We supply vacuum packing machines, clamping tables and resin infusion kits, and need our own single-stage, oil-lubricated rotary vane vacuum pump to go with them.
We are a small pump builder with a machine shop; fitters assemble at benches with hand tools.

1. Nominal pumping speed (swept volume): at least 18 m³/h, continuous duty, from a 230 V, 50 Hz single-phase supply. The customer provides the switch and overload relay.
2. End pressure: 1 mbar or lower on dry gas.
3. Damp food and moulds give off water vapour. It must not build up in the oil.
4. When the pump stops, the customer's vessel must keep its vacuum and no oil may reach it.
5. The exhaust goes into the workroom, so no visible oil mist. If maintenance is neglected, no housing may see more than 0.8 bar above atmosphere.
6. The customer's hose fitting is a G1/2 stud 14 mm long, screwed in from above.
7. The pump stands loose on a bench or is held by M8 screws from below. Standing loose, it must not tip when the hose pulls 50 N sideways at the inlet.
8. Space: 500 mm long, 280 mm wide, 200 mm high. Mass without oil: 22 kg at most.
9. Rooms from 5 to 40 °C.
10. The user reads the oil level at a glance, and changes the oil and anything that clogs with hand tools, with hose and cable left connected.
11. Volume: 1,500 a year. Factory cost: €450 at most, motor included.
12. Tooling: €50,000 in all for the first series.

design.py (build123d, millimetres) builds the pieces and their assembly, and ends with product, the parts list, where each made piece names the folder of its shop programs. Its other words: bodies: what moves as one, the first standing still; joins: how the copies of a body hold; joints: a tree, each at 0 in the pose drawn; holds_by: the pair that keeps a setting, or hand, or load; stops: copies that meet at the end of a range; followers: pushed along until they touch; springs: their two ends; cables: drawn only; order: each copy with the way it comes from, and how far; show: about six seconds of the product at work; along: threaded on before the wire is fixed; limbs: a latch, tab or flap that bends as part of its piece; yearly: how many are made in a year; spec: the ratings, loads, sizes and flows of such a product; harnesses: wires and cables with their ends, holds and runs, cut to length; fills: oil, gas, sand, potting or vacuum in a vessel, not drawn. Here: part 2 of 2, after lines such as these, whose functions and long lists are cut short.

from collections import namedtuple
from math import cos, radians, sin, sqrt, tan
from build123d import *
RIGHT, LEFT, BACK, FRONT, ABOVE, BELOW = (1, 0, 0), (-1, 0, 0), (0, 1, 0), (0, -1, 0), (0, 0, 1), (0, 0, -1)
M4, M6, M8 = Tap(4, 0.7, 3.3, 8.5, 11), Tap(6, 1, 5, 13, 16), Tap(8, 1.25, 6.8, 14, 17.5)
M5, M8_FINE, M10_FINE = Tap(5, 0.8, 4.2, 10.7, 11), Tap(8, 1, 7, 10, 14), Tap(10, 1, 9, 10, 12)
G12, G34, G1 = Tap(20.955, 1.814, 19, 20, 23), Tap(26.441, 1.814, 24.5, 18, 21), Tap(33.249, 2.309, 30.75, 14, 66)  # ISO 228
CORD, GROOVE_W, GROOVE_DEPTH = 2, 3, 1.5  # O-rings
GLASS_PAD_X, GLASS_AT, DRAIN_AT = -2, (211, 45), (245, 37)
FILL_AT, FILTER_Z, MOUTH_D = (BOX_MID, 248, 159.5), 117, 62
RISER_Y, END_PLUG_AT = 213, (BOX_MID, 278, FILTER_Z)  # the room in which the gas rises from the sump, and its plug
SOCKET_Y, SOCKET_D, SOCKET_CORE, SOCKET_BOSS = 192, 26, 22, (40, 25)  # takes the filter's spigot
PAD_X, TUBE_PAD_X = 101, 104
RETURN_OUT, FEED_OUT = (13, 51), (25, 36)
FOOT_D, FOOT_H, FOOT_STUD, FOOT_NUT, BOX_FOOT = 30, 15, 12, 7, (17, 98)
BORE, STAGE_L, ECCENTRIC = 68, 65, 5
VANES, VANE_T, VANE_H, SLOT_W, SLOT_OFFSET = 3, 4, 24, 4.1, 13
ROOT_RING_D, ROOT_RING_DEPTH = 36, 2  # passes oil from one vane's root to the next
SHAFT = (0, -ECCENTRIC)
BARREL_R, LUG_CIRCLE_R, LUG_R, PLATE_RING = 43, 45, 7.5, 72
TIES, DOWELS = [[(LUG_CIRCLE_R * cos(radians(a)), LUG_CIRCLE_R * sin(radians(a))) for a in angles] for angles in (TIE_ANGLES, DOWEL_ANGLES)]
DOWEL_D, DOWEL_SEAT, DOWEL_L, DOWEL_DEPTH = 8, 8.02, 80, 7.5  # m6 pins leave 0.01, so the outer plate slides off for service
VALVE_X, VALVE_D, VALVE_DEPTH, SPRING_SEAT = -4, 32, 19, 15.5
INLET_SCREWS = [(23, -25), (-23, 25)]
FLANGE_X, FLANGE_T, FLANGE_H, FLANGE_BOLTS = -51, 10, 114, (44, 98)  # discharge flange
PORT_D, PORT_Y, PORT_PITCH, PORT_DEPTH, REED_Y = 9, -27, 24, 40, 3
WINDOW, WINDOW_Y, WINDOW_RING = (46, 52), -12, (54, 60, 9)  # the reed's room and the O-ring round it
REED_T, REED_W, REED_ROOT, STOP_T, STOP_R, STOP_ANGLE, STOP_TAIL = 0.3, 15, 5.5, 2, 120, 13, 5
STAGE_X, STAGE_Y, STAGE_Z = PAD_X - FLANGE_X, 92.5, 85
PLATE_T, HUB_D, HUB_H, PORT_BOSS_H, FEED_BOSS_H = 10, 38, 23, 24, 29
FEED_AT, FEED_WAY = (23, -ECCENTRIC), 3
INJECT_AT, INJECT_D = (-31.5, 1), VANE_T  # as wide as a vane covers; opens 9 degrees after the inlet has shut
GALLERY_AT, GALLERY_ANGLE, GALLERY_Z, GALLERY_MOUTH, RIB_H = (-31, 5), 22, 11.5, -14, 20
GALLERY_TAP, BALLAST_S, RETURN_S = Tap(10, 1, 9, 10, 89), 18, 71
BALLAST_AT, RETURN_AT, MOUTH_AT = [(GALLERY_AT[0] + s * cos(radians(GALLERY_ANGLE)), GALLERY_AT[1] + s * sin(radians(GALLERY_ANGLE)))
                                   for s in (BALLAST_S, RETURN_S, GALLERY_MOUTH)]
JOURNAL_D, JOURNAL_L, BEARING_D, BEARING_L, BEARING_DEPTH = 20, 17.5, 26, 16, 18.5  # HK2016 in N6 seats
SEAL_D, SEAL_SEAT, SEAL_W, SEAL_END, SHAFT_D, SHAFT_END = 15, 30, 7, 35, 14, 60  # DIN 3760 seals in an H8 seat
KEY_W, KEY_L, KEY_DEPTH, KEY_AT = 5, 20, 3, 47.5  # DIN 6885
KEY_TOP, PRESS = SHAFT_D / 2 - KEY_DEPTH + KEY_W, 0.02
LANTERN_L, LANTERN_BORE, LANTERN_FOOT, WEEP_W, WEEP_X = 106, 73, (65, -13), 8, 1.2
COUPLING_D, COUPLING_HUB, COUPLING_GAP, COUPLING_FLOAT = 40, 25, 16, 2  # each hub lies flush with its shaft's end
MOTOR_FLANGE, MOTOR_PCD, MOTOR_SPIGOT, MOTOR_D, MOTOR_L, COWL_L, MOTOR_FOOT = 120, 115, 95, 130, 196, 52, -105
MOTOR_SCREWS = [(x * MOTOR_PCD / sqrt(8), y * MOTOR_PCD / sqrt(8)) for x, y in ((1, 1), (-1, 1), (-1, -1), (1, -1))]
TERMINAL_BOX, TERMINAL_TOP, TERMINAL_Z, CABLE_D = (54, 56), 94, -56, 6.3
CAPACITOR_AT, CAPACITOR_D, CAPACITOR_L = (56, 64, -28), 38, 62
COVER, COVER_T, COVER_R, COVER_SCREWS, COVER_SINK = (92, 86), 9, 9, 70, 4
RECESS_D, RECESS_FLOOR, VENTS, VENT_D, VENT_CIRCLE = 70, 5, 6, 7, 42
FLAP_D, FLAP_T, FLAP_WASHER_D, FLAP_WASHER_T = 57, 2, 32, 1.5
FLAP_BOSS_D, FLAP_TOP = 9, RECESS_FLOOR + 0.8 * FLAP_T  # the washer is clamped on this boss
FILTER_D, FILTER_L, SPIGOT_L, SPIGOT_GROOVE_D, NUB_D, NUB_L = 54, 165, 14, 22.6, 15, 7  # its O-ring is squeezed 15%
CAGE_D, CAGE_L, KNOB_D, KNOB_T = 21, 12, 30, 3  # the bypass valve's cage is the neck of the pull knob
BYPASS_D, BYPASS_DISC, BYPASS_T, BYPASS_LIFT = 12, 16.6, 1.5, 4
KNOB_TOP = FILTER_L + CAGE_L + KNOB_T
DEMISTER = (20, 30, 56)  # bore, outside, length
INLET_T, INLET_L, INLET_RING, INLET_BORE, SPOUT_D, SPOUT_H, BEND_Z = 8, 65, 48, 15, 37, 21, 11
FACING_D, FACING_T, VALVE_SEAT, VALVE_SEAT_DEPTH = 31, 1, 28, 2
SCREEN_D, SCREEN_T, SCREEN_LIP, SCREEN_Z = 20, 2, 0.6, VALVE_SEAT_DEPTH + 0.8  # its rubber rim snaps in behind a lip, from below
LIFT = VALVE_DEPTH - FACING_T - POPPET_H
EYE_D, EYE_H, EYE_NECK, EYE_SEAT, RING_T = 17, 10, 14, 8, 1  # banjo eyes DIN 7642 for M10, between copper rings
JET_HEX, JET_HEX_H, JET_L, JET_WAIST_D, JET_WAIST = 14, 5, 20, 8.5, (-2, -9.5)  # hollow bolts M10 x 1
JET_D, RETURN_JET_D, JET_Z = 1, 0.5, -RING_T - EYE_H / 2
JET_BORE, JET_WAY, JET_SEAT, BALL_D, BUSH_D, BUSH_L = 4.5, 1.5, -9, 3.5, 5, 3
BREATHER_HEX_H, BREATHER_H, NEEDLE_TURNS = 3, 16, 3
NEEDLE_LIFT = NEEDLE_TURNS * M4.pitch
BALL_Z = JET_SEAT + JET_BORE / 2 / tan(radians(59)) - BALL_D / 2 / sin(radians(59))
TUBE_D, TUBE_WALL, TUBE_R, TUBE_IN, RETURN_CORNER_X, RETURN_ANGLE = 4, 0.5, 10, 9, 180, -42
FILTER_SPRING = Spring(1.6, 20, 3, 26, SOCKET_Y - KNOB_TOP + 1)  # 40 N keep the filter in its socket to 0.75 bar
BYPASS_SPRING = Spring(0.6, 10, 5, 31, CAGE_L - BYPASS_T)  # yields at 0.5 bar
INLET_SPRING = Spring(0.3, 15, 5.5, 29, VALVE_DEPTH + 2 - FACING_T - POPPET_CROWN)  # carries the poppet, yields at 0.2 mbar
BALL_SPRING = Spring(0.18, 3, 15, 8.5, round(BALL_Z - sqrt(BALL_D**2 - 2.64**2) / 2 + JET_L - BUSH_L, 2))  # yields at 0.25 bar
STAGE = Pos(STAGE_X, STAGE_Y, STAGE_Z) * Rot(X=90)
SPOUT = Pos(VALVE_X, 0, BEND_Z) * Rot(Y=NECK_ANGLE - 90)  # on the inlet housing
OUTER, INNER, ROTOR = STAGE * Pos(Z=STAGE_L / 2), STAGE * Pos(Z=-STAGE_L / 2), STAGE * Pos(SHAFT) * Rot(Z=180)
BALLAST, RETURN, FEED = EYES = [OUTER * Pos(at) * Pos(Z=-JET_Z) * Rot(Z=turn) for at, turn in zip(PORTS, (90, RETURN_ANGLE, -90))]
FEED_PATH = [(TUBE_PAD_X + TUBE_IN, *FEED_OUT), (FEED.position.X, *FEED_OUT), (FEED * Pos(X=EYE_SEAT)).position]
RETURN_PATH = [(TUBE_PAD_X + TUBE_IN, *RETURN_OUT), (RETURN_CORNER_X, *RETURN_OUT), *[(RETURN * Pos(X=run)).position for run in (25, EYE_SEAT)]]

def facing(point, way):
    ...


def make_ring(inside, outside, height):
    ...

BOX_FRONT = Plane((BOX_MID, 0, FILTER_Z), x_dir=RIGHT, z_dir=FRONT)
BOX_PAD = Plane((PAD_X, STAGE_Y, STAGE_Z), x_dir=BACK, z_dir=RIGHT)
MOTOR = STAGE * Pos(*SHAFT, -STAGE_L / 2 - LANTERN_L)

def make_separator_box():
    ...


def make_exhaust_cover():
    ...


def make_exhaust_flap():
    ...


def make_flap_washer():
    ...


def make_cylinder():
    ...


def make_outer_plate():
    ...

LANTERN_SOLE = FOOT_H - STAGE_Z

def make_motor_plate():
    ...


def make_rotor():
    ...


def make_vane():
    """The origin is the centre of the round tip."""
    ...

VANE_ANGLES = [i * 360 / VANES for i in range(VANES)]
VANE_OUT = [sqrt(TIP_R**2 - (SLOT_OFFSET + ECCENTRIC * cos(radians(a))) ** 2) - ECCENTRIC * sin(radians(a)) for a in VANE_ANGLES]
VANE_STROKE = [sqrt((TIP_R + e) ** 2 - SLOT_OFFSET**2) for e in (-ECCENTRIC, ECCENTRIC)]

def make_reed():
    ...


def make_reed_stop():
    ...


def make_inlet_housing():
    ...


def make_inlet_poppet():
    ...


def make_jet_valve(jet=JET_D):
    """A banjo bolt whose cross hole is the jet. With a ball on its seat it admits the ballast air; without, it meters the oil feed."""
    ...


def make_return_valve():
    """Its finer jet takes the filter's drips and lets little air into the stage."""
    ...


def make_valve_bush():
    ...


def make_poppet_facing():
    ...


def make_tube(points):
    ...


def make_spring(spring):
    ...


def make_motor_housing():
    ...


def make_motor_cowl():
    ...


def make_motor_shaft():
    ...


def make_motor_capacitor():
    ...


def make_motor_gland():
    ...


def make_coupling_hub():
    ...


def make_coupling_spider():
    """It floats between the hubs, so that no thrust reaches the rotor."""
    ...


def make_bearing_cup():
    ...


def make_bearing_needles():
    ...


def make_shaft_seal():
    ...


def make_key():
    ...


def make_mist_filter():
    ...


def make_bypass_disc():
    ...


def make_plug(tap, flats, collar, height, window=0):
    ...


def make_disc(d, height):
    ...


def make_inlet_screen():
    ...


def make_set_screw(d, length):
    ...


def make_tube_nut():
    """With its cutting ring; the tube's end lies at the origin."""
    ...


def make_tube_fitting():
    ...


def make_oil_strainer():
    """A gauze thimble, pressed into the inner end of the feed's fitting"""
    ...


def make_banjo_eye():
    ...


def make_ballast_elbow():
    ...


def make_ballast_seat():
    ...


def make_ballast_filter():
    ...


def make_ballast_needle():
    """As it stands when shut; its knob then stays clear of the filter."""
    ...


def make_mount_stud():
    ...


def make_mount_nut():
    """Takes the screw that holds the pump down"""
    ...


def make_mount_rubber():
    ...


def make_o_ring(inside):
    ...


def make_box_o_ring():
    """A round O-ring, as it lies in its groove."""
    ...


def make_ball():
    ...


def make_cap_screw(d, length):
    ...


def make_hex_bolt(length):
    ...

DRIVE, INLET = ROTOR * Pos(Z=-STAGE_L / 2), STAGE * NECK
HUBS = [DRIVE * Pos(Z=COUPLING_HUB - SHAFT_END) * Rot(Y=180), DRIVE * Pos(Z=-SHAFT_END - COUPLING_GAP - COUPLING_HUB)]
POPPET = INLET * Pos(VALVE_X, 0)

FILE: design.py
BEARINGS = [OUTER * Pos(*SHAFT, ROOT_RING_DEPTH), DRIVE * Pos(Z=-BEARING_L - ROOT_RING_DEPTH)]
# One lip holds oil in, one air out; the room between them is packed with grease, and the shaft goes in under a sleeve
SEALS = [DRIVE * Pos(Z=-BEARING_DEPTH - SEAL_W) * Rot(Y=turn) for turn in (0, 180)]
REED = Plane((STAGE_X + FLANGE_X, STAGE_Y, STAGE_Z + REED_Y), x_dir=BELOW, z_dir=LEFT).location
LID, FILTER = BOX_FRONT.location, BOX_FRONT.location * Pos(Z=-SOCKET_Y)
GLASS, DRAIN = facing((GLASS_PAD_X, *GLASS_AT), LEFT), facing((GLASS_PAD_X, *DRAIN_AT), LEFT)
END_PLUG, BYPASS = facing(END_PLUG_AT, BACK), FILTER * Pos(Z=FILTER_L)
JETS, BREATHER = [eye * Pos(Z=-JET_Z) for eye in EYES], BALLAST * Pos(X=EYE_NECK) * Rot(Y=90)
CHECKS = JETS[:2]
FITTINGS = [facing((TUBE_PAD_X, *at), RIGHT) for at in (FEED_OUT, RETURN_OUT)]
GALLERY = OUTER * Pos(*MOUTH_AT, GALLERY_Z) * Rot(Z=GALLERY_ANGLE) * Rot(Y=-90)
GLAND = MOTOR * Pos(-TERMINAL_BOX[0] / 2, TERMINAL_TOP - 16, TERMINAL_Z) * Rot(Y=-90)
FEET = [BOX_FOOT, (STAGE_X + LANTERN_FOOT[0], INNER.position.Y - LANTERN_FOOT[1]), (STAGE_X, MOTOR.position.Y - MOTOR_FOOT)]

if __name__ == "__main__":
    vane, dowel, hub, cup, needles = make_vane(), make_disc(DOWEL_D, DOWEL_L), make_coupling_hub(), make_bearing_cup(), make_bearing_needles()
    cover_holes, flange_holes = GridLocations(COVER_SCREWS, COVER_SCREWS, 2, 2).locations, GridLocations(*FLANGE_BOLTS, 2, 2).locations
    assembly = Compound(children=[
        Pos() * make_separator_box(),  # Separator box-1
        LID * make_exhaust_cover(),  # Exhaust cover-1
        LID * Pos(Z=GROOVE_DEPTH / 2) * make_o_ring(PLATE_RING),  # Cover O-ring-1
        *[LID * at * Pos(Z=COVER_T - COVER_SINK) * make_cap_screw(6, 16) for at in cover_holes],  # Cover screw
        LID * Pos(Z=RECESS_FLOOR) * make_exhaust_flap(),  # Exhaust flap-1
        LID * Pos(Z=FLAP_TOP) * make_flap_washer(),  # Flap washer-1
        LID * Pos(Z=FLAP_TOP + FLAP_WASHER_T) * make_cap_screw(4, 8),  # Flap screw-1
        FILTER * make_mist_filter(),  # Mist filter-1
        FILTER * Pos(Z=-9.5) * make_o_ring(SPIGOT_GROOVE_D),  # Filter O-ring-1
        BYPASS * make_bypass_disc(),  # Bypass disc-1
        BYPASS * Pos(Z=BYPASS_T) * make_spring(BYPASS_SPRING),  # Bypass spring-1
        FILTER * Pos(Z=KNOB_TOP) * make_spring(FILTER_SPRING),  # Filter spring-1
        END_PLUG * Pos(Z=-G1.depth) * make_ring(*DEMISTER),  # Demister-1
        END_PLUG * Pos(Z=2) * make_plug(G1, 27, 39, 10),  # End plug-1
        END_PLUG * make_ring(33.3, 39, 2),  # End ring-1
        Pos(FILL_AT) * Pos(Z=2) * make_plug(G34, 30, 36, 10),  # Fill plug-1
        GLASS * Pos(Z=2) * make_plug(G34, 27, 33, 9, window=20),  # Sight glass body-1
        GLASS * Pos(Z=6) * make_disc(20, 3),  # Sight glass window-1
        *[at * make_ring(27, 32, 2) for at in (Pos(FILL_AT), GLASS)],  # Plug ring
        DRAIN * Pos(Z=1.5) * make_plug(G12, 22, 26, 12),  # Drain plug-1
        DRAIN * make_ring(21.2, 26, 1.5),  # Drain ring-1
        BOX_PAD.location * Pos(0, WINDOW_Y, -GROOVE_DEPTH / 2) * make_box_o_ring(),  # Box O-ring-1
        *[BOX_PAD.location * at * Pos(Z=FLANGE_T) * make_hex_bolt(20) for at in flange_holes],  # Box bolt
        STAGE * make_cylinder(),  # Cylinder-1
        OUTER * make_outer_plate(),  # Outer end plate-1
        INNER * make_motor_plate(),  # Motor end plate-1
        *[at * make_o_ring(PLATE_RING) for at in (INNER * Pos(Z=-GROOVE_DEPTH / 2), OUTER * Pos(Z=GROOVE_DEPTH / 2))],  # Plate O-ring
        *[STAGE * Pos(*at, -DOWEL_L / 2) * dowel for at in DOWELS],  # Dowel
        *[OUTER * Pos(*at, PLATE_T) * make_hex_bolt(90) for at in TIES],  # Tie bolt
        GALLERY * make_set_screw(GALLERY_TAP.d, 8),  # Gallery plug-1
        ROTOR * make_rotor(),  # Rotor-1
        *[ROTOR * Rot(Z=a) * Pos(out, SLOT_OFFSET) * vane for a, out in zip(VANE_ANGLES, VANE_OUT)],  # Vane
        *[at * cup for at in BEARINGS],  # Bearing cup
        *[at * needles for at in BEARINGS],  # Bearing needles
        *[at * make_shaft_seal() for at in SEALS],  # Shaft seal
        DRIVE * Pos(0, SHAFT_D / 2 - KEY_DEPTH, -KEY_AT) * Rot(-90, 0, 90) * make_key(),  # Key-1
        *[at * hub for at in HUBS],  # Coupling hub
        *[at * Pos(0, KEY_TOP + 8, COUPLING_HUB / 2) * Rot(X=-90) * make_set_screw(M5.d, 8) for at in HUBS],  # Set screw
        DRIVE * Pos(Z=COUPLING_FLOAT - SHAFT_END - COUPLING_GAP) * make_coupling_spider(),  # Coupling spider-1
        MOTOR * make_motor_housing(),  # Motor housing-1
        MOTOR * make_motor_cowl(),  # Motor cowl-1
        MOTOR * Rot(Z=180) * make_motor_shaft(),  # Motor shaft-1
        MOTOR * Pos(CAPACITOR_AT) * make_motor_capacitor(),  # Motor capacitor-1
        GLAND * make_motor_gland(),  # Motor gland-1
        *[MOTOR * Pos(*at, PLATE_T) * make_cap_screw(8, 20) for at in MOTOR_SCREWS],  # Motor screw
        REED * make_reed(),  # Discharge reed-1
        REED * Pos(Z=REED_T) * make_reed_stop(),  # Reed stop-1
        *[REED * Pos(0, side * PORT_PITCH / 2, REED_T + STOP_T) * make_cap_screw(4, 8) for side in (-1, 1)],  # Reed screw
        INLET * make_inlet_housing(),  # Inlet housing-1
        INLET * Pos(Z=GROOVE_DEPTH / 2) * make_o_ring(INLET_RING),  # Inlet O-ring-1
        *[INLET * Pos(*at, INLET_T) * make_cap_screw(6, 16) for at in INLET_SCREWS],  # Inlet screw
        POPPET * Pos(Z=SCREEN_Z) * make_inlet_screen(),  # Inlet screen-1
        POPPET * make_inlet_poppet(),  # Inlet poppet-1
        POPPET * Pos(Z=-FACING_T) * make_poppet_facing(),  # Poppet facing-1
        POPPET * Pos(Z=-VALVE_DEPTH - 1) * make_spring(INLET_SPRING),  # Inlet spring-1
        JETS[0] * make_jet_valve(),  # Jet valve-1
        JETS[1] * make_return_valve(),  # Return valve-1
        JETS[2] * make_jet_valve(),  # Feed jet-1
        *[at * Pos(Z=BALL_Z) * make_ball() for at in CHECKS],  # Check ball
        *[at * Pos(Z=BUSH_L - JET_L) * make_spring(BALL_SPRING) for at in CHECKS],  # Ball spring
        *[at * Pos(Z=-JET_L) * make_valve_bush() for at in CHECKS],  # Valve bush
        *[at * Pos(Z=z) * make_ring(10.2, 13.5, RING_T) for z in (JET_Z, EYE_H / 2) for at in EYES],  # Valve ring
        BALLAST * make_ballast_elbow(),  # Ballast elbow-1
        BREATHER * make_ballast_seat(),  # Ballast seat-1
        BREATHER * make_ballast_filter(),  # Ballast filter-1
        BREATHER * Pos(Z=NEEDLE_LIFT) * make_ballast_needle(),  # Ballast needle-1
        *[at * make_banjo_eye() for at in (FEED, RETURN)],  # Banjo eye
        *[at * make_tube_fitting() for at in FITTINGS],  # Tube fitting
        FITTINGS[0] * Pos(Z=-7) * make_oil_strainer(),  # Oil strainer-1
        *[at * Pos(Z=TUBE_IN) * make_tube_nut() for at in FITTINGS],  # Tube nut
        Pos(FEED_PATH[0]) * make_tube(FEED_PATH),  # Feed tube-1
        Pos(RETURN_PATH[0]) * make_tube(RETURN_PATH),  # Return tube-1
        *[Pos(*at, FOOT_H) * make_mount_stud() for at in FEET],  # Mount stud
        *[Pos(*at, FOOT_H) * make_mount_rubber() for at in FEET],  # Mount rubber
        *[Pos(at) * make_mount_nut() for at in FEET],  # Mount nut
    ])


def point(place, x=0, y=0, z=0):
    return list((place * Pos(x, y, z)).position)


def way(place, x=0, y=0, z=1):
    return list(Vector(point(place, x, y, z)) - place.position)


def thread(tap, male, start, end):
    return {"male": male, "d": tap.d, "pitch": tap.pitch, "from": start, "to": end}


def stud(tap, z0, z1):
    return thread(tap, True, (0, 0, z0), (0, 0, z1))


def copies(name, count):
    return [f"{name}-{i + 1}" for i in range(count)]


def put(names, side, travel=40):
    return {"put": [names] if isinstance(names, str) else names, "from": side, "travel": travel}


def made(folder, material, finish, **more):
    return {"folder": folder, "material": material, "finish": finish, **more}


def bought(name, material, finish, grams, *threads):
    return {"bought": name, "material": material, "finish": finish, "grams": grams, "threads": list(threads)}


GREY = "#9aa1ab paint"
MOTOR_NAME = ("single-phase induction motor for pumps, body 130 with M8 foot pad, eared flange with FT115 register, shaft 14 x 30 turning "
              "anticlockwise, 0.75 kW, 2850 rpm, 230 V, with thermal protector, run capacitor, gland and earthed lead")
BEARING_NAME, COUPLING_NAME = "needle roller bearing HK2016", "elastic claw coupling size 19, aluminium hubs, both bores 14"
GLASS_NAME, MOUNT_NAME = "oil sight glass G3/4", "rubber buffer mount 30 x 15 M8, stud shortened to 12 and tapped hole"
FILTER_NAME = "oil mist filter cartridge 54 x 165, spigot 26, with pull knob and bypass valve 0.5 bar"
BREATHER_NAME = "sintered bronze throttle breather M6 with self-locking shut-off needle"
BALLS, VALVES, TUBES = ("ballast check", "return check"), ("Jet valve-1", "Return valve-1"), ("Feed tube-1", "Return tube-1")

product = {
    "name": "Oil-lubricated rotary vane vacuum pump",
    "yearly": 1500,
    "pieces": {
        "Separator box": made("separator_box", "aluminium A356", GREY),
        "Exhaust cover": made("exhaust_cover", "aluminium A356", GREY),
        "Inlet housing": made("inlet_housing", "aluminium A356", GREY),
        "Cylinder": made("cylinder", "cast iron", GREY),
        "Outer end plate": made("outer_plate", "cast iron", GREY),
        "Motor end plate": made("motor_plate", "cast iron", GREY),
        "Rotor": made("rotor", "steel C45", "steel"),
        "Vane": made("vane", "G10 laminate", "#7d8560 plastic"),
        "Discharge reed": made("reed", "stainless spring steel 301", "stainless steel", flexible=True),
        "Reed stop": made("reed_stop", "steel DC01", "blackened steel"),
        "Inlet poppet": made("inlet_poppet", "PEEK", "#b9a98c plastic"),
        "Poppet facing": made("poppet_facing", "rubber FKM", "black rubber"),
        "Inlet spring": made("inlet_spring", "stainless steel 304", "stainless steel"),
        "Filter spring": made("filter_spring", "stainless steel 304", "stainless steel"),
        "Ball spring": made("ball_spring", "stainless steel 304", "stainless steel"),
        **{name: made(folder, "free-cutting steel 11SMnPb30", "zinc steel", threads=[stud(M10_FINE, JET_WAIST[1], -JET_L)])
           for name, folder in (("Jet valve", "jet_valve"), ("Feed jet", "jet_valve"), ("Return valve", "return_valve"))},
        "Valve bush": made("valve_bush", "brass C360", "brass"),
        "Exhaust flap": made("exhaust_flap", "rubber NBR", "#8f959e rubber"),
        "Flap washer": made("flap_washer", "steel DC01", GREY),
        "Feed tube": made("feed_tube", "stainless steel 304", "stainless steel"),
        "Return tube": made("return_tube", "stainless steel 304", "stainless steel"),
        "Motor housing": bought(MOTOR_NAME, "aluminium", GREY, 6700, *[thread(M8, False, (*at, 0), (*at, -12)) for at in MOTOR_SCREWS],
                                thread(M8, False, *[(0, LANTERN_SOLE + ECCENTRIC + up, MOTOR_FOOT) for up in (0, 14)])),
        "Motor cowl": bought(MOTOR_NAME, "mild steel", "#4a566b paint", 180),
        "Motor shaft": bought(MOTOR_NAME, "steel C45", "steel", 540),
        "Motor capacitor": bought(MOTOR_NAME, "PP", GREY, 90),
        "Motor gland": bought(MOTOR_NAME, "PA6", GREY, 13),
        "Coupling hub": bought(COUPLING_NAME, "aluminium", "aluminium", 81, thread(M5, False, *[(0, COUPLING_D / 2 - s, COUPLING_HUB / 2) for s in (0, M5.thread)])),
        "Coupling spider": bought(COUPLING_NAME, "polyurethane rubber", "red", 10),
        "Bearing cup": bought(BEARING_NAME, "case-hardened sheet steel", "bright steel", 10.5),
        "Bearing needles": bought(BEARING_NAME, "bearing steel 100Cr6", "bright steel", 8.5),
        "Shaft seal": bought("rotary shaft seal 15 x 30 x 7, type A, FKM", "rubber FKM", "black rubber", 8),
        "Key": bought("parallel key DIN6885 A 5 x 5 x 20, steel C45", "steel C45", "bright steel", 3.7),
        "Mist filter": bought(FILTER_NAME, "porous glass fibre", "white", 110),
        "Bypass disc": bought(FILTER_NAME, "PA6-GF30", "black plastic", 1),
        "Bypass spring": bought(FILTER_NAME, "stainless steel 304", "stainless steel", 0.5),
        "Demister": bought("knitted wire mesh demister sleeve 20 x 30 x 56", "stainless steel 304 mesh", "stainless steel", 12),
        "Oil strainer": bought("thimble strainer 6 x 30, mesh 0.25, neck 3", "stainless steel 304 mesh", "stainless steel", 1),
        "Inlet screen": bought("stainless mesh strainer 20 x 2 with moulded FKM rim", "rubber FKM", "black rubber", 1),
        "Fill plug": bought("hexagon collar plug G3/4", "aluminium", GREY, 42, stud(G34, 0, -12)),
        "End plug": bought("hexagon collar plug G1", "aluminium", GREY, 50, stud(G1, 0, -12)),
        "Drain plug": bought("hexagon collar plug G1/2", "steel", GREY, 72, stud(G12, 0, -12)),
        "Sight glass body": bought(GLASS_NAME, "aluminium", "aluminium", 18, stud(G34, 0, -12)),
        "Sight glass window": bought(GLASS_NAME, "glass", "clear", 2.4),
        "Plug ring": bought("flat sealing ring DIN 7603 27 x 32 x 2, aluminium", "aluminium", "aluminium", 1.2),
        "End ring": bought("flat sealing ring DIN 7603 33 x 39 x 2, aluminium", "aluminium", "aluminium", 1.7),
        "Drain ring": bought("flat sealing ring DIN 7603 21 x 26 x 1.5, aluminium", "aluminium", "aluminium", 0.7),
        "Valve ring": bought("flat sealing ring DIN 7603 10 x 13.5 x 1, copper, for M10", "copper, annealed", "copper", 0.5),
        "Gallery plug": bought("taper screw plug DIN906 M10x1, steel, hexagon socket 5", "steel", "zinc steel", 4, stud(GALLERY_TAP, 0, -8)),
        "Tube fitting": bought("stud coupling DIN 2353 LL4, M8x1 taper", "steel", "zinc steel", 7, stud(M8_FINE, 1, -7), stud(M8_FINE, 5, 13)),
        "Banjo eye": bought("banjo eye DIN 7642 for M10, to braze on tube 4", "mild steel", "bright steel", 10),
        "Tube nut": bought("union nut with cutting ring DIN 2353 LL4", "steel", "zinc steel", 4, thread(M8_FINE, False, (0, 0, -2), (0, 0, 4))),
        "Ballast elbow": bought("banjo elbow for M10, side port M6", "brass", "brass", 22, thread(M6, False, (EYE_NECK, 0, 0), (EYE_SEAT, 0, 0))),
        "Ballast seat": bought(BREATHER_NAME, "brass", "brass", 4, stud(M6, 0, -5)),
        "Ballast filter": bought(BREATHER_NAME, "sintered bronze", "bronze", 5, thread(M4, False, (0, 0, BREATHER_H), (0, 0, BREATHER_H - 5))),
        "Ballast needle": bought(BREATHER_NAME, "stainless steel 303", "stainless steel", 3, stud(M4, BREATHER_H, BREATHER_HEX_H + 1.5)),
        "Mount stud": bought(MOUNT_NAME, "zinc steel", "zinc steel", 14, stud(M8, 0, FOOT_STUD)),
        "Mount nut": bought(MOUNT_NAME, "zinc steel", "zinc steel", 8, thread(M8, False, (0, 0, 0), (0, 0, FOOT_NUT))),
        "Mount rubber": bought(MOUNT_NAME, "rubber", "#4b5157 rubber", 11),
        "Plate O-ring": {"bought": "ORING 72x2", "material": "rubber FKM"},
        "Cover O-ring": {"bought": "ORING 72x2", "material": "rubber FKM"},
        "Box O-ring": bought("O-ring 65 x 2, FKM", "rubber FKM", "black rubber", 1.2),
        "Inlet O-ring": {"bought": "ORING 48x2", "material": "rubber FKM"},
        "Filter O-ring": {"bought": "ORING 22x2", "material": "rubber FKM"},  # stretched onto its groove
        "Check ball": {"bought": "BALL 3.5"},
        "Dowel": {"bought": "ISO2338 8x80"},
        "Tie bolt": {"bought": "ISO4017 M6x90", "finish": "zinc steel"},
        "Box bolt": {"bought": "ISO4017 M6x20", "finish": "zinc steel"},
        "Motor screw": {"bought": "ISO4762 M8x20", "finish": "zinc steel"},
        "Cover screw": {"bought": "ISO4762 M6x16", "finish": "zinc steel"},
        "Inlet screw": {"bought": "ISO4762 M6x16", "finish": "zinc steel"},
        "Flap screw": {"bought": "ISO4762 M4x8", "finish": "zinc steel"},
        "Set screw": {"bought": "ISO4026 M5x8"},
        "Reed screw": {"bought": "ISO4762 M4x8"},
    },
    "bodies": {
        "frame": ["Cylinder-1"],
        "rotor": ["Rotor-1", "Key-1", "Motor shaft-1", "Coupling spider-1", *copies("Coupling hub", 2), *copies("Set screw", 2), *copies("Bearing needles", 2)],
        **{f"vane {i + 1}": [f"Vane-{i + 1}"] for i in range(VANES)},
        "poppet": ["Inlet poppet-1", "Poppet facing-1"],
        "bypass disc": ["Bypass disc-1"],
        "ballast needle": ["Ballast needle-1"],
        **{name: [f"Check ball-{i}"] for i, name in enumerate(BALLS, 1)},
    },
    "joins": [
        ["Bearing cup-1", "Outer end plate-1", "press"], ["Bearing cup-2", "Motor end plate-1", "press"],
        *[[seal, "Motor end plate-1", "press"] for seal in copies("Shaft seal", 2)],
        *[[f"Set screw-{i}", f"Coupling hub-{i}", "glue"] for i in (1, 2)], *[[f"Reed screw-{i}", "Cylinder-1", "glue"] for i in (1, 2)],  # thread locker
        ["Inlet screen-1", "Inlet housing-1", "press"],
        *[[dowel, "Motor end plate-1", "glue"] for dowel in copies("Dowel", 2)],  # retaining compound in the blind holes
        ["Oil strainer-1", "Tube fitting-1", "press"],
        *[[f"Valve bush-{i}", valve, "press"] for i, valve in enumerate(VALVES, 1)],
        *[[f"Banjo eye-{i}", tube, "solder"] for i, tube in enumerate(TUBES, 1)],  # silver brazed by torch
        *[[f"Tube nut-{i}", tube, "crimp"] for i, tube in enumerate(TUBES, 1)],  # each nut's cutting ring bites its tube as the nut is tightened
    ],
    "joints": [
        {"name": "rotor", "type": "hinge", "on": "frame", "moves": "rotor", "at": point(ROTOR), "axis": FRONT},
        *[{"name": f"vane {i}", "type": "slide", "on": "rotor", "moves": f"vane {i}", "at": point(ROTOR * Rot(Z=a), VANE_H - 5, SLOT_OFFSET),
           "axis": way(ROTOR * Rot(Z=a), 1, 0, 0), "range": [s - out for s in VANE_STROKE]} for i, (a, out) in enumerate(zip(VANE_ANGLES, VANE_OUT), 1)],
        {"name": "inlet valve", "type": "slide", "on": "frame", "moves": "poppet", "at": point(POPPET, z=-7), "axis": way(POPPET, z=-1),
         "range": [0, LIFT], "holds_by": "load"},
        *[{"name": name, "type": "slide", "on": "frame", "moves": name, "at": point(at, z=BALL_Z), "axis": way(at, z=-1), "range": [0, 1.5],
           "holds_by": "load"} for name, at in zip(BALLS, JETS)],  # as far as the flow lifts a ball; its spring closes up at 3
        {"name": "filter bypass", "type": "slide", "on": "frame", "moves": "bypass disc", "at": point(BYPASS), "axis": FRONT,
         "range": [0, BYPASS_LIFT], "holds_by": "load"},
        {"name": "gas ballast", "type": "screw", "on": "frame", "moves": "ballast needle", "at": point(BREATHER, z=BREATHER_H), "axis": BELOW,
         "pitch": M4.pitch, "range": [0, 360 * NEEDLE_TURNS], "holds_by": ["Ballast needle-1", "Ballast filter-1"]},  # open for vapour, shut for end vacuum
    ],
    "followers": [{"joint": f"vane {i + 1}", "between": [f"Vane-{i + 1}", "Cylinder-1"], "toward": 1} for i in range(VANES)],  # by centrifugal force, not a spring or weight
    "limbs": [{"name": "reed", "of": "Discharge reed-1", "box": [[16, -25, -1], [45, 25, 1]], "at": point(REED, 16), "axis": way(REED, 0, -1, 0), "range": [0, 10]},
              {"name": "flap", "of": "Exhaust flap-1", "box": [[-30, -30, -1], [30, -17, 3]], "at": point(LID, 0, -17, RECESS_FLOOR + FLAP_T), "axis": LEFT, "range": [0, 20]}],
    "stops": [
        {"joint": "inlet valve", "at": 0, "between": ["Poppet facing-1", "Inlet housing-1"]},
        {"joint": "inlet valve", "at": LIFT, "between": ["Inlet poppet-1", "Cylinder-1"]},
        *[{"joint": name, "at": 0, "between": [f"Check ball-{i}", valve]} for i, (name, valve) in enumerate(zip(BALLS, VALVES), 1)],
        *[{"joint": "filter bypass", "at": at, "between": ["Bypass disc-1", "Mist filter-1"]} for at in (0, BYPASS_LIFT)],
        {"joint": "gas ballast", "at": 360 * NEEDLE_TURNS, "between": ["Ballast needle-1", "Ballast seat-1"]},
    ],
    "springs": [
        {"copy": "Bypass spring-1", "from": ["frame", point(BYPASS, z=CAGE_L)], "to": ["bypass disc", point(BYPASS, z=BYPASS_T)]},
        {"copy": "Filter spring-1", "from": ["frame", point(LID, z=1)], "to": ["frame", point(FILTER, z=KNOB_TOP)]},
        {"copy": "Inlet spring-1", "from": ["frame", point(POPPET, z=-VALVE_DEPTH - 1)], "to": ["poppet", point(POPPET, z=INLET_SPRING.fitted_length - VALVE_DEPTH - 1)]},
        *[{"copy": f"Ball spring-{i}", "from": ["frame", point(at, z=BUSH_L - JET_L)], "to": [name, point(at, z=BUSH_L - JET_L + BALL_SPRING.fitted_length)]}
          for i, (name, at) in enumerate(zip(BALLS, JETS), 1)],
    ],
    "harnesses": [
        {"name": "Mains",
         "ends": {"motor": {"on": "Motor housing-1", "by": "lead", "at": point(GLAND), "out": LEFT},
                  "supply": {"by": "open", "at": [55, 305, 70], "out": ABOVE}},
         "holds": {"gland": {"by": "Motor gland-1", "at": point(GLAND, z=16), "along": LEFT}},
         "runs": [["motor", 16, "gland", 120, "supply"]],
         "cables": [{"kind": "3x1 mains cable", "d": CABLE_D, "from": "motor", "to": "supply",
                     "cores": [["L", "1", "1", "brown", 5], ["N", "2", "2", "blue", 5], ["PE", "3", "3", "green-yellow", 0]]}]},
        {"name": "Capacitor",
         "ends": {"can": {"on": "Motor capacitor-1", "by": "lead", "at": point(MOTOR * Pos(CAPACITOR_AT), y=5, z=-CAPACITOR_L), "out": BACK},
                  "box": {"on": "Motor housing-1", "by": "lead", "at": point(MOTOR, 5, 74, TERMINAL_Z - TERMINAL_BOX[1] / 2), "out": BACK}},
         "runs": [["can", 84, "box"]],
         "cables": [{"kind": "2x0.75 cable", "d": 5.6, "from": "can", "to": "box", "cores": [["L", "1", "1", "black", 1.5], ["Z", "2", "2", "black", 1.5]]}]},
    ],
    "order": [
        {"put": ["Motor end plate-1"]},
        put("Shaft seal-1", BACK, 100), put("Shaft seal-2", BACK, 100),
        put(["Bearing cup-2", "Bearing needles-2"], FRONT), put("Plate O-ring-1", FRONT),
        put("Rotor-1", FRONT, 70), {"put": ["Key-1"], "path": [[0, 0, -6], [0, 90, 0]]},
        put("Coupling hub-1", BACK, 90), put("Set screw-1", BELOW, 60), put("Coupling spider-1", BACK, 70),
        {"group": "motor", "steps": [{"put": ["Motor housing-1", "Motor cowl-1", "Motor shaft-1", "Motor capacitor-1", "Motor gland-1"]},
                                     put("Coupling hub-2", FRONT), put("Set screw-2", BELOW)]},
        put("@motor", BACK, 70), put(copies("Motor screw", 4), FRONT, 120),
        put("Cylinder-1", FRONT, 100), put(copies("Vane", VANES), FRONT, 100),
        {"group": "outer plate", "steps": [{"put": ["Outer end plate-1"]}, put(["Bearing cup-1", "Bearing needles-1"], BACK),
                                           put("Plate O-ring-2", BACK), put("Gallery plug-1", way(GALLERY))]},
        put("@outer plate", FRONT), put(copies("Tie bolt", 4), FRONT, 110),
        put(copies("Dowel", 2), FRONT, 110),  # once the gap is set and the holes are reamed; the shim is then turned out through the suction port
        put("Discharge reed-1", LEFT), put("Reed stop-1", LEFT), put(copies("Reed screw", 2), LEFT),
        {"group": "poppet", "steps": [{"put": ["Inlet poppet-1"]}, put("Poppet facing-1", way(INLET))]},
        put("Inlet spring-1", way(INLET)), put("@poppet", way(INLET)),
        {"group": "inlet", "steps": [{"put": ["Inlet housing-1"]}, put("Inlet O-ring-1", way(INLET, z=-1)), put("Inlet screen-1", way(INLET, z=-1))]},
        put("@inlet", way(INLET)), put(copies("Inlet screw", 2), way(INLET)),
        {"group": "separator", "steps": [
            {"put": ["Separator box-1"]}, put("Demister-1", BACK, 80), put("End ring-1", BACK), put("End plug-1", BACK),
            {"group": "filter", "steps": [{"put": ["Mist filter-1", "Bypass disc-1", "Bypass spring-1"]}, put("Filter O-ring-1", BACK)]},
            put("@filter", FRONT, 230), put("Filter spring-1", FRONT),
            {"group": "cover", "steps": [{"put": ["Exhaust cover-1"]}, put("Cover O-ring-1", BACK)]}, put("@cover", FRONT), put(copies("Cover screw", 4), FRONT),
            put("Exhaust flap-1", FRONT), put("Flap washer-1", FRONT), put("Flap screw-1", FRONT),
            put(["Plug ring-2", "Drain ring-1"], LEFT), put(["Sight glass body-1", "Sight glass window-1"], LEFT), put("Drain plug-1", LEFT),
            put("Plug ring-1", ABOVE), put("Fill plug-1", ABOVE),
            {"group": "pick-up", "steps": [{"put": ["Tube fitting-1"]}, put("Oil strainer-1", LEFT)]},
            put("@pick-up", RIGHT, 50), put("Tube fitting-2", RIGHT), put("Box O-ring-1", RIGHT)]},
        put("@separator", LEFT, 60),
        {"put": ["Box bolt-1", "Box bolt-3"], "path": [[22, 0, 0], [0, 0, -40]]}, {"put": ["Box bolt-2", "Box bolt-4"], "path": [[22, 0, 0], [0, 0, 50]]},
        *[{"group": name, "steps": [{"put": [tube]}, put(f"Banjo eye-{i}", way(eye, -1, 0, 0)), put(f"Tube nut-{i}", LEFT)]}
          for i, (name, tube, eye) in enumerate(zip(("feed", "return"), TUBES, (FEED, RETURN)), 1)],
        *[{"group": name, "steps": [{"put": [valve]}, *[put(f"{part}-{i}", BACK) for part in ("Check ball", "Ball spring", "Valve bush")]]}
          for i, (name, valve) in enumerate(zip(BALLS, VALVES), 1)],
        put(copies("Valve ring", 3), FRONT), put("@feed", RIGHT, 15), put("@return", RIGHT, 15), put("Ballast elbow-1", FRONT),
        put(copies("Valve ring", 6)[3:], FRONT), put("Feed jet-1", FRONT), put("@return check", FRONT), put("@ballast check", FRONT),
        put(["Ballast seat-1", "Ballast filter-1", "Ballast needle-1"], ABOVE),
        *[put([f"Mount stud-{i}", f"Mount rubber-{i}", f"Mount nut-{i}"], BELOW) for i in (1, 2, 3)],
    ],
    "show": [{"move": {"rotor": 180, "inlet valve": LIFT, "reed": 10, "flap": 20, "ballast check": 1.5, "return check": 1.5}, "seconds": 1},
             {"move": {"rotor": 1260}, "seconds": 4, "steady": True},
             {"move": {"rotor": 1440, "inlet valve": 0, "reed": 0, "flap": 0, "ballast check": 0, "return check": 0}, "seconds": 1}],
    "fills": [{"in": "Separator box-1", "of": "mineral oil", "litres": 0.5}],
    "spec": {
        "size": [248, 439, 174], "grams": 19300, "volts": 230, "watts": 750, "rpm": 2850, "mbar": 0.5, "range_c": [5, 40],
        "mates": [["Inlet housing-1", "G1/2", point(INLET * SPOUT, z=SPOUT_H), ABOVE], *[[nut, "M8"] for nut in copies("Mount nut", 3)]],
        "vacuum": ["Inlet housing-1", "Cylinder-1", "Outer end plate-1", "Motor end plate-1"],
        "wetted": ["Separator box-1", "Cylinder-1", "Rotor-1", *copies("Vane", VANES)], "meets": ["air", "water vapour", "mineral oil"],
        "loads": [{"joint": "rotor", "newton_metres": 2.5}, {"in": "Separator box-1", "bar": 1.4}],  # proof pressure, nearly three times what the filter's bypass allows
        "flows": [
            {"of": "air", "bar": -1, "in": point(INLET * SPOUT, z=SPOUT_H - 3), "out": point(STAGE, BORE / 2 + 1), "open": {"inlet valve": LIFT}, "shut": {"inlet valve": 0}},
            {"of": "air", "bar": 0.5, "in": point(STAGE, FLANGE_X + 15, PORT_Y, PORT_PITCH / 2), "out": point(FILTER, z=-SPIGOT_L), "open": {"reed": 10}, "shut": {"reed": 0}},
            {"of": "air", "bar": 0.5, "in": point(FILTER, z=-SPIGOT_L), "out": point(LID, 0, -FLAP_D / 2 - 2, FLAP_TOP), "open": {"flap": 20}, "shut": {"flap": 0}},
            {"of": "air", "bar": 1, "in": point(BREATHER, 3, 0, BREATHER_HEX_H + 1), "out": point(OUTER, *INJECT_AT, 3),
             "open": {"ballast check": 1.5}, "shut": {"ballast check": 1.5, "gas ballast": 360 * NEEDLE_TURNS}},
            {"of": "oil", "bar": 1, "in": point(FITTINGS[0], z=-15), "out": point(OUTER, *FEED_AT, 0.7)},
            {"of": "oil", "bar": 1, "in": point(FITTINGS[1], z=-15), "out": point(OUTER, *INJECT_AT, 3), "open": {"return check": 1.5}, "shut": {"return check": 0}},
        ],
    },
}
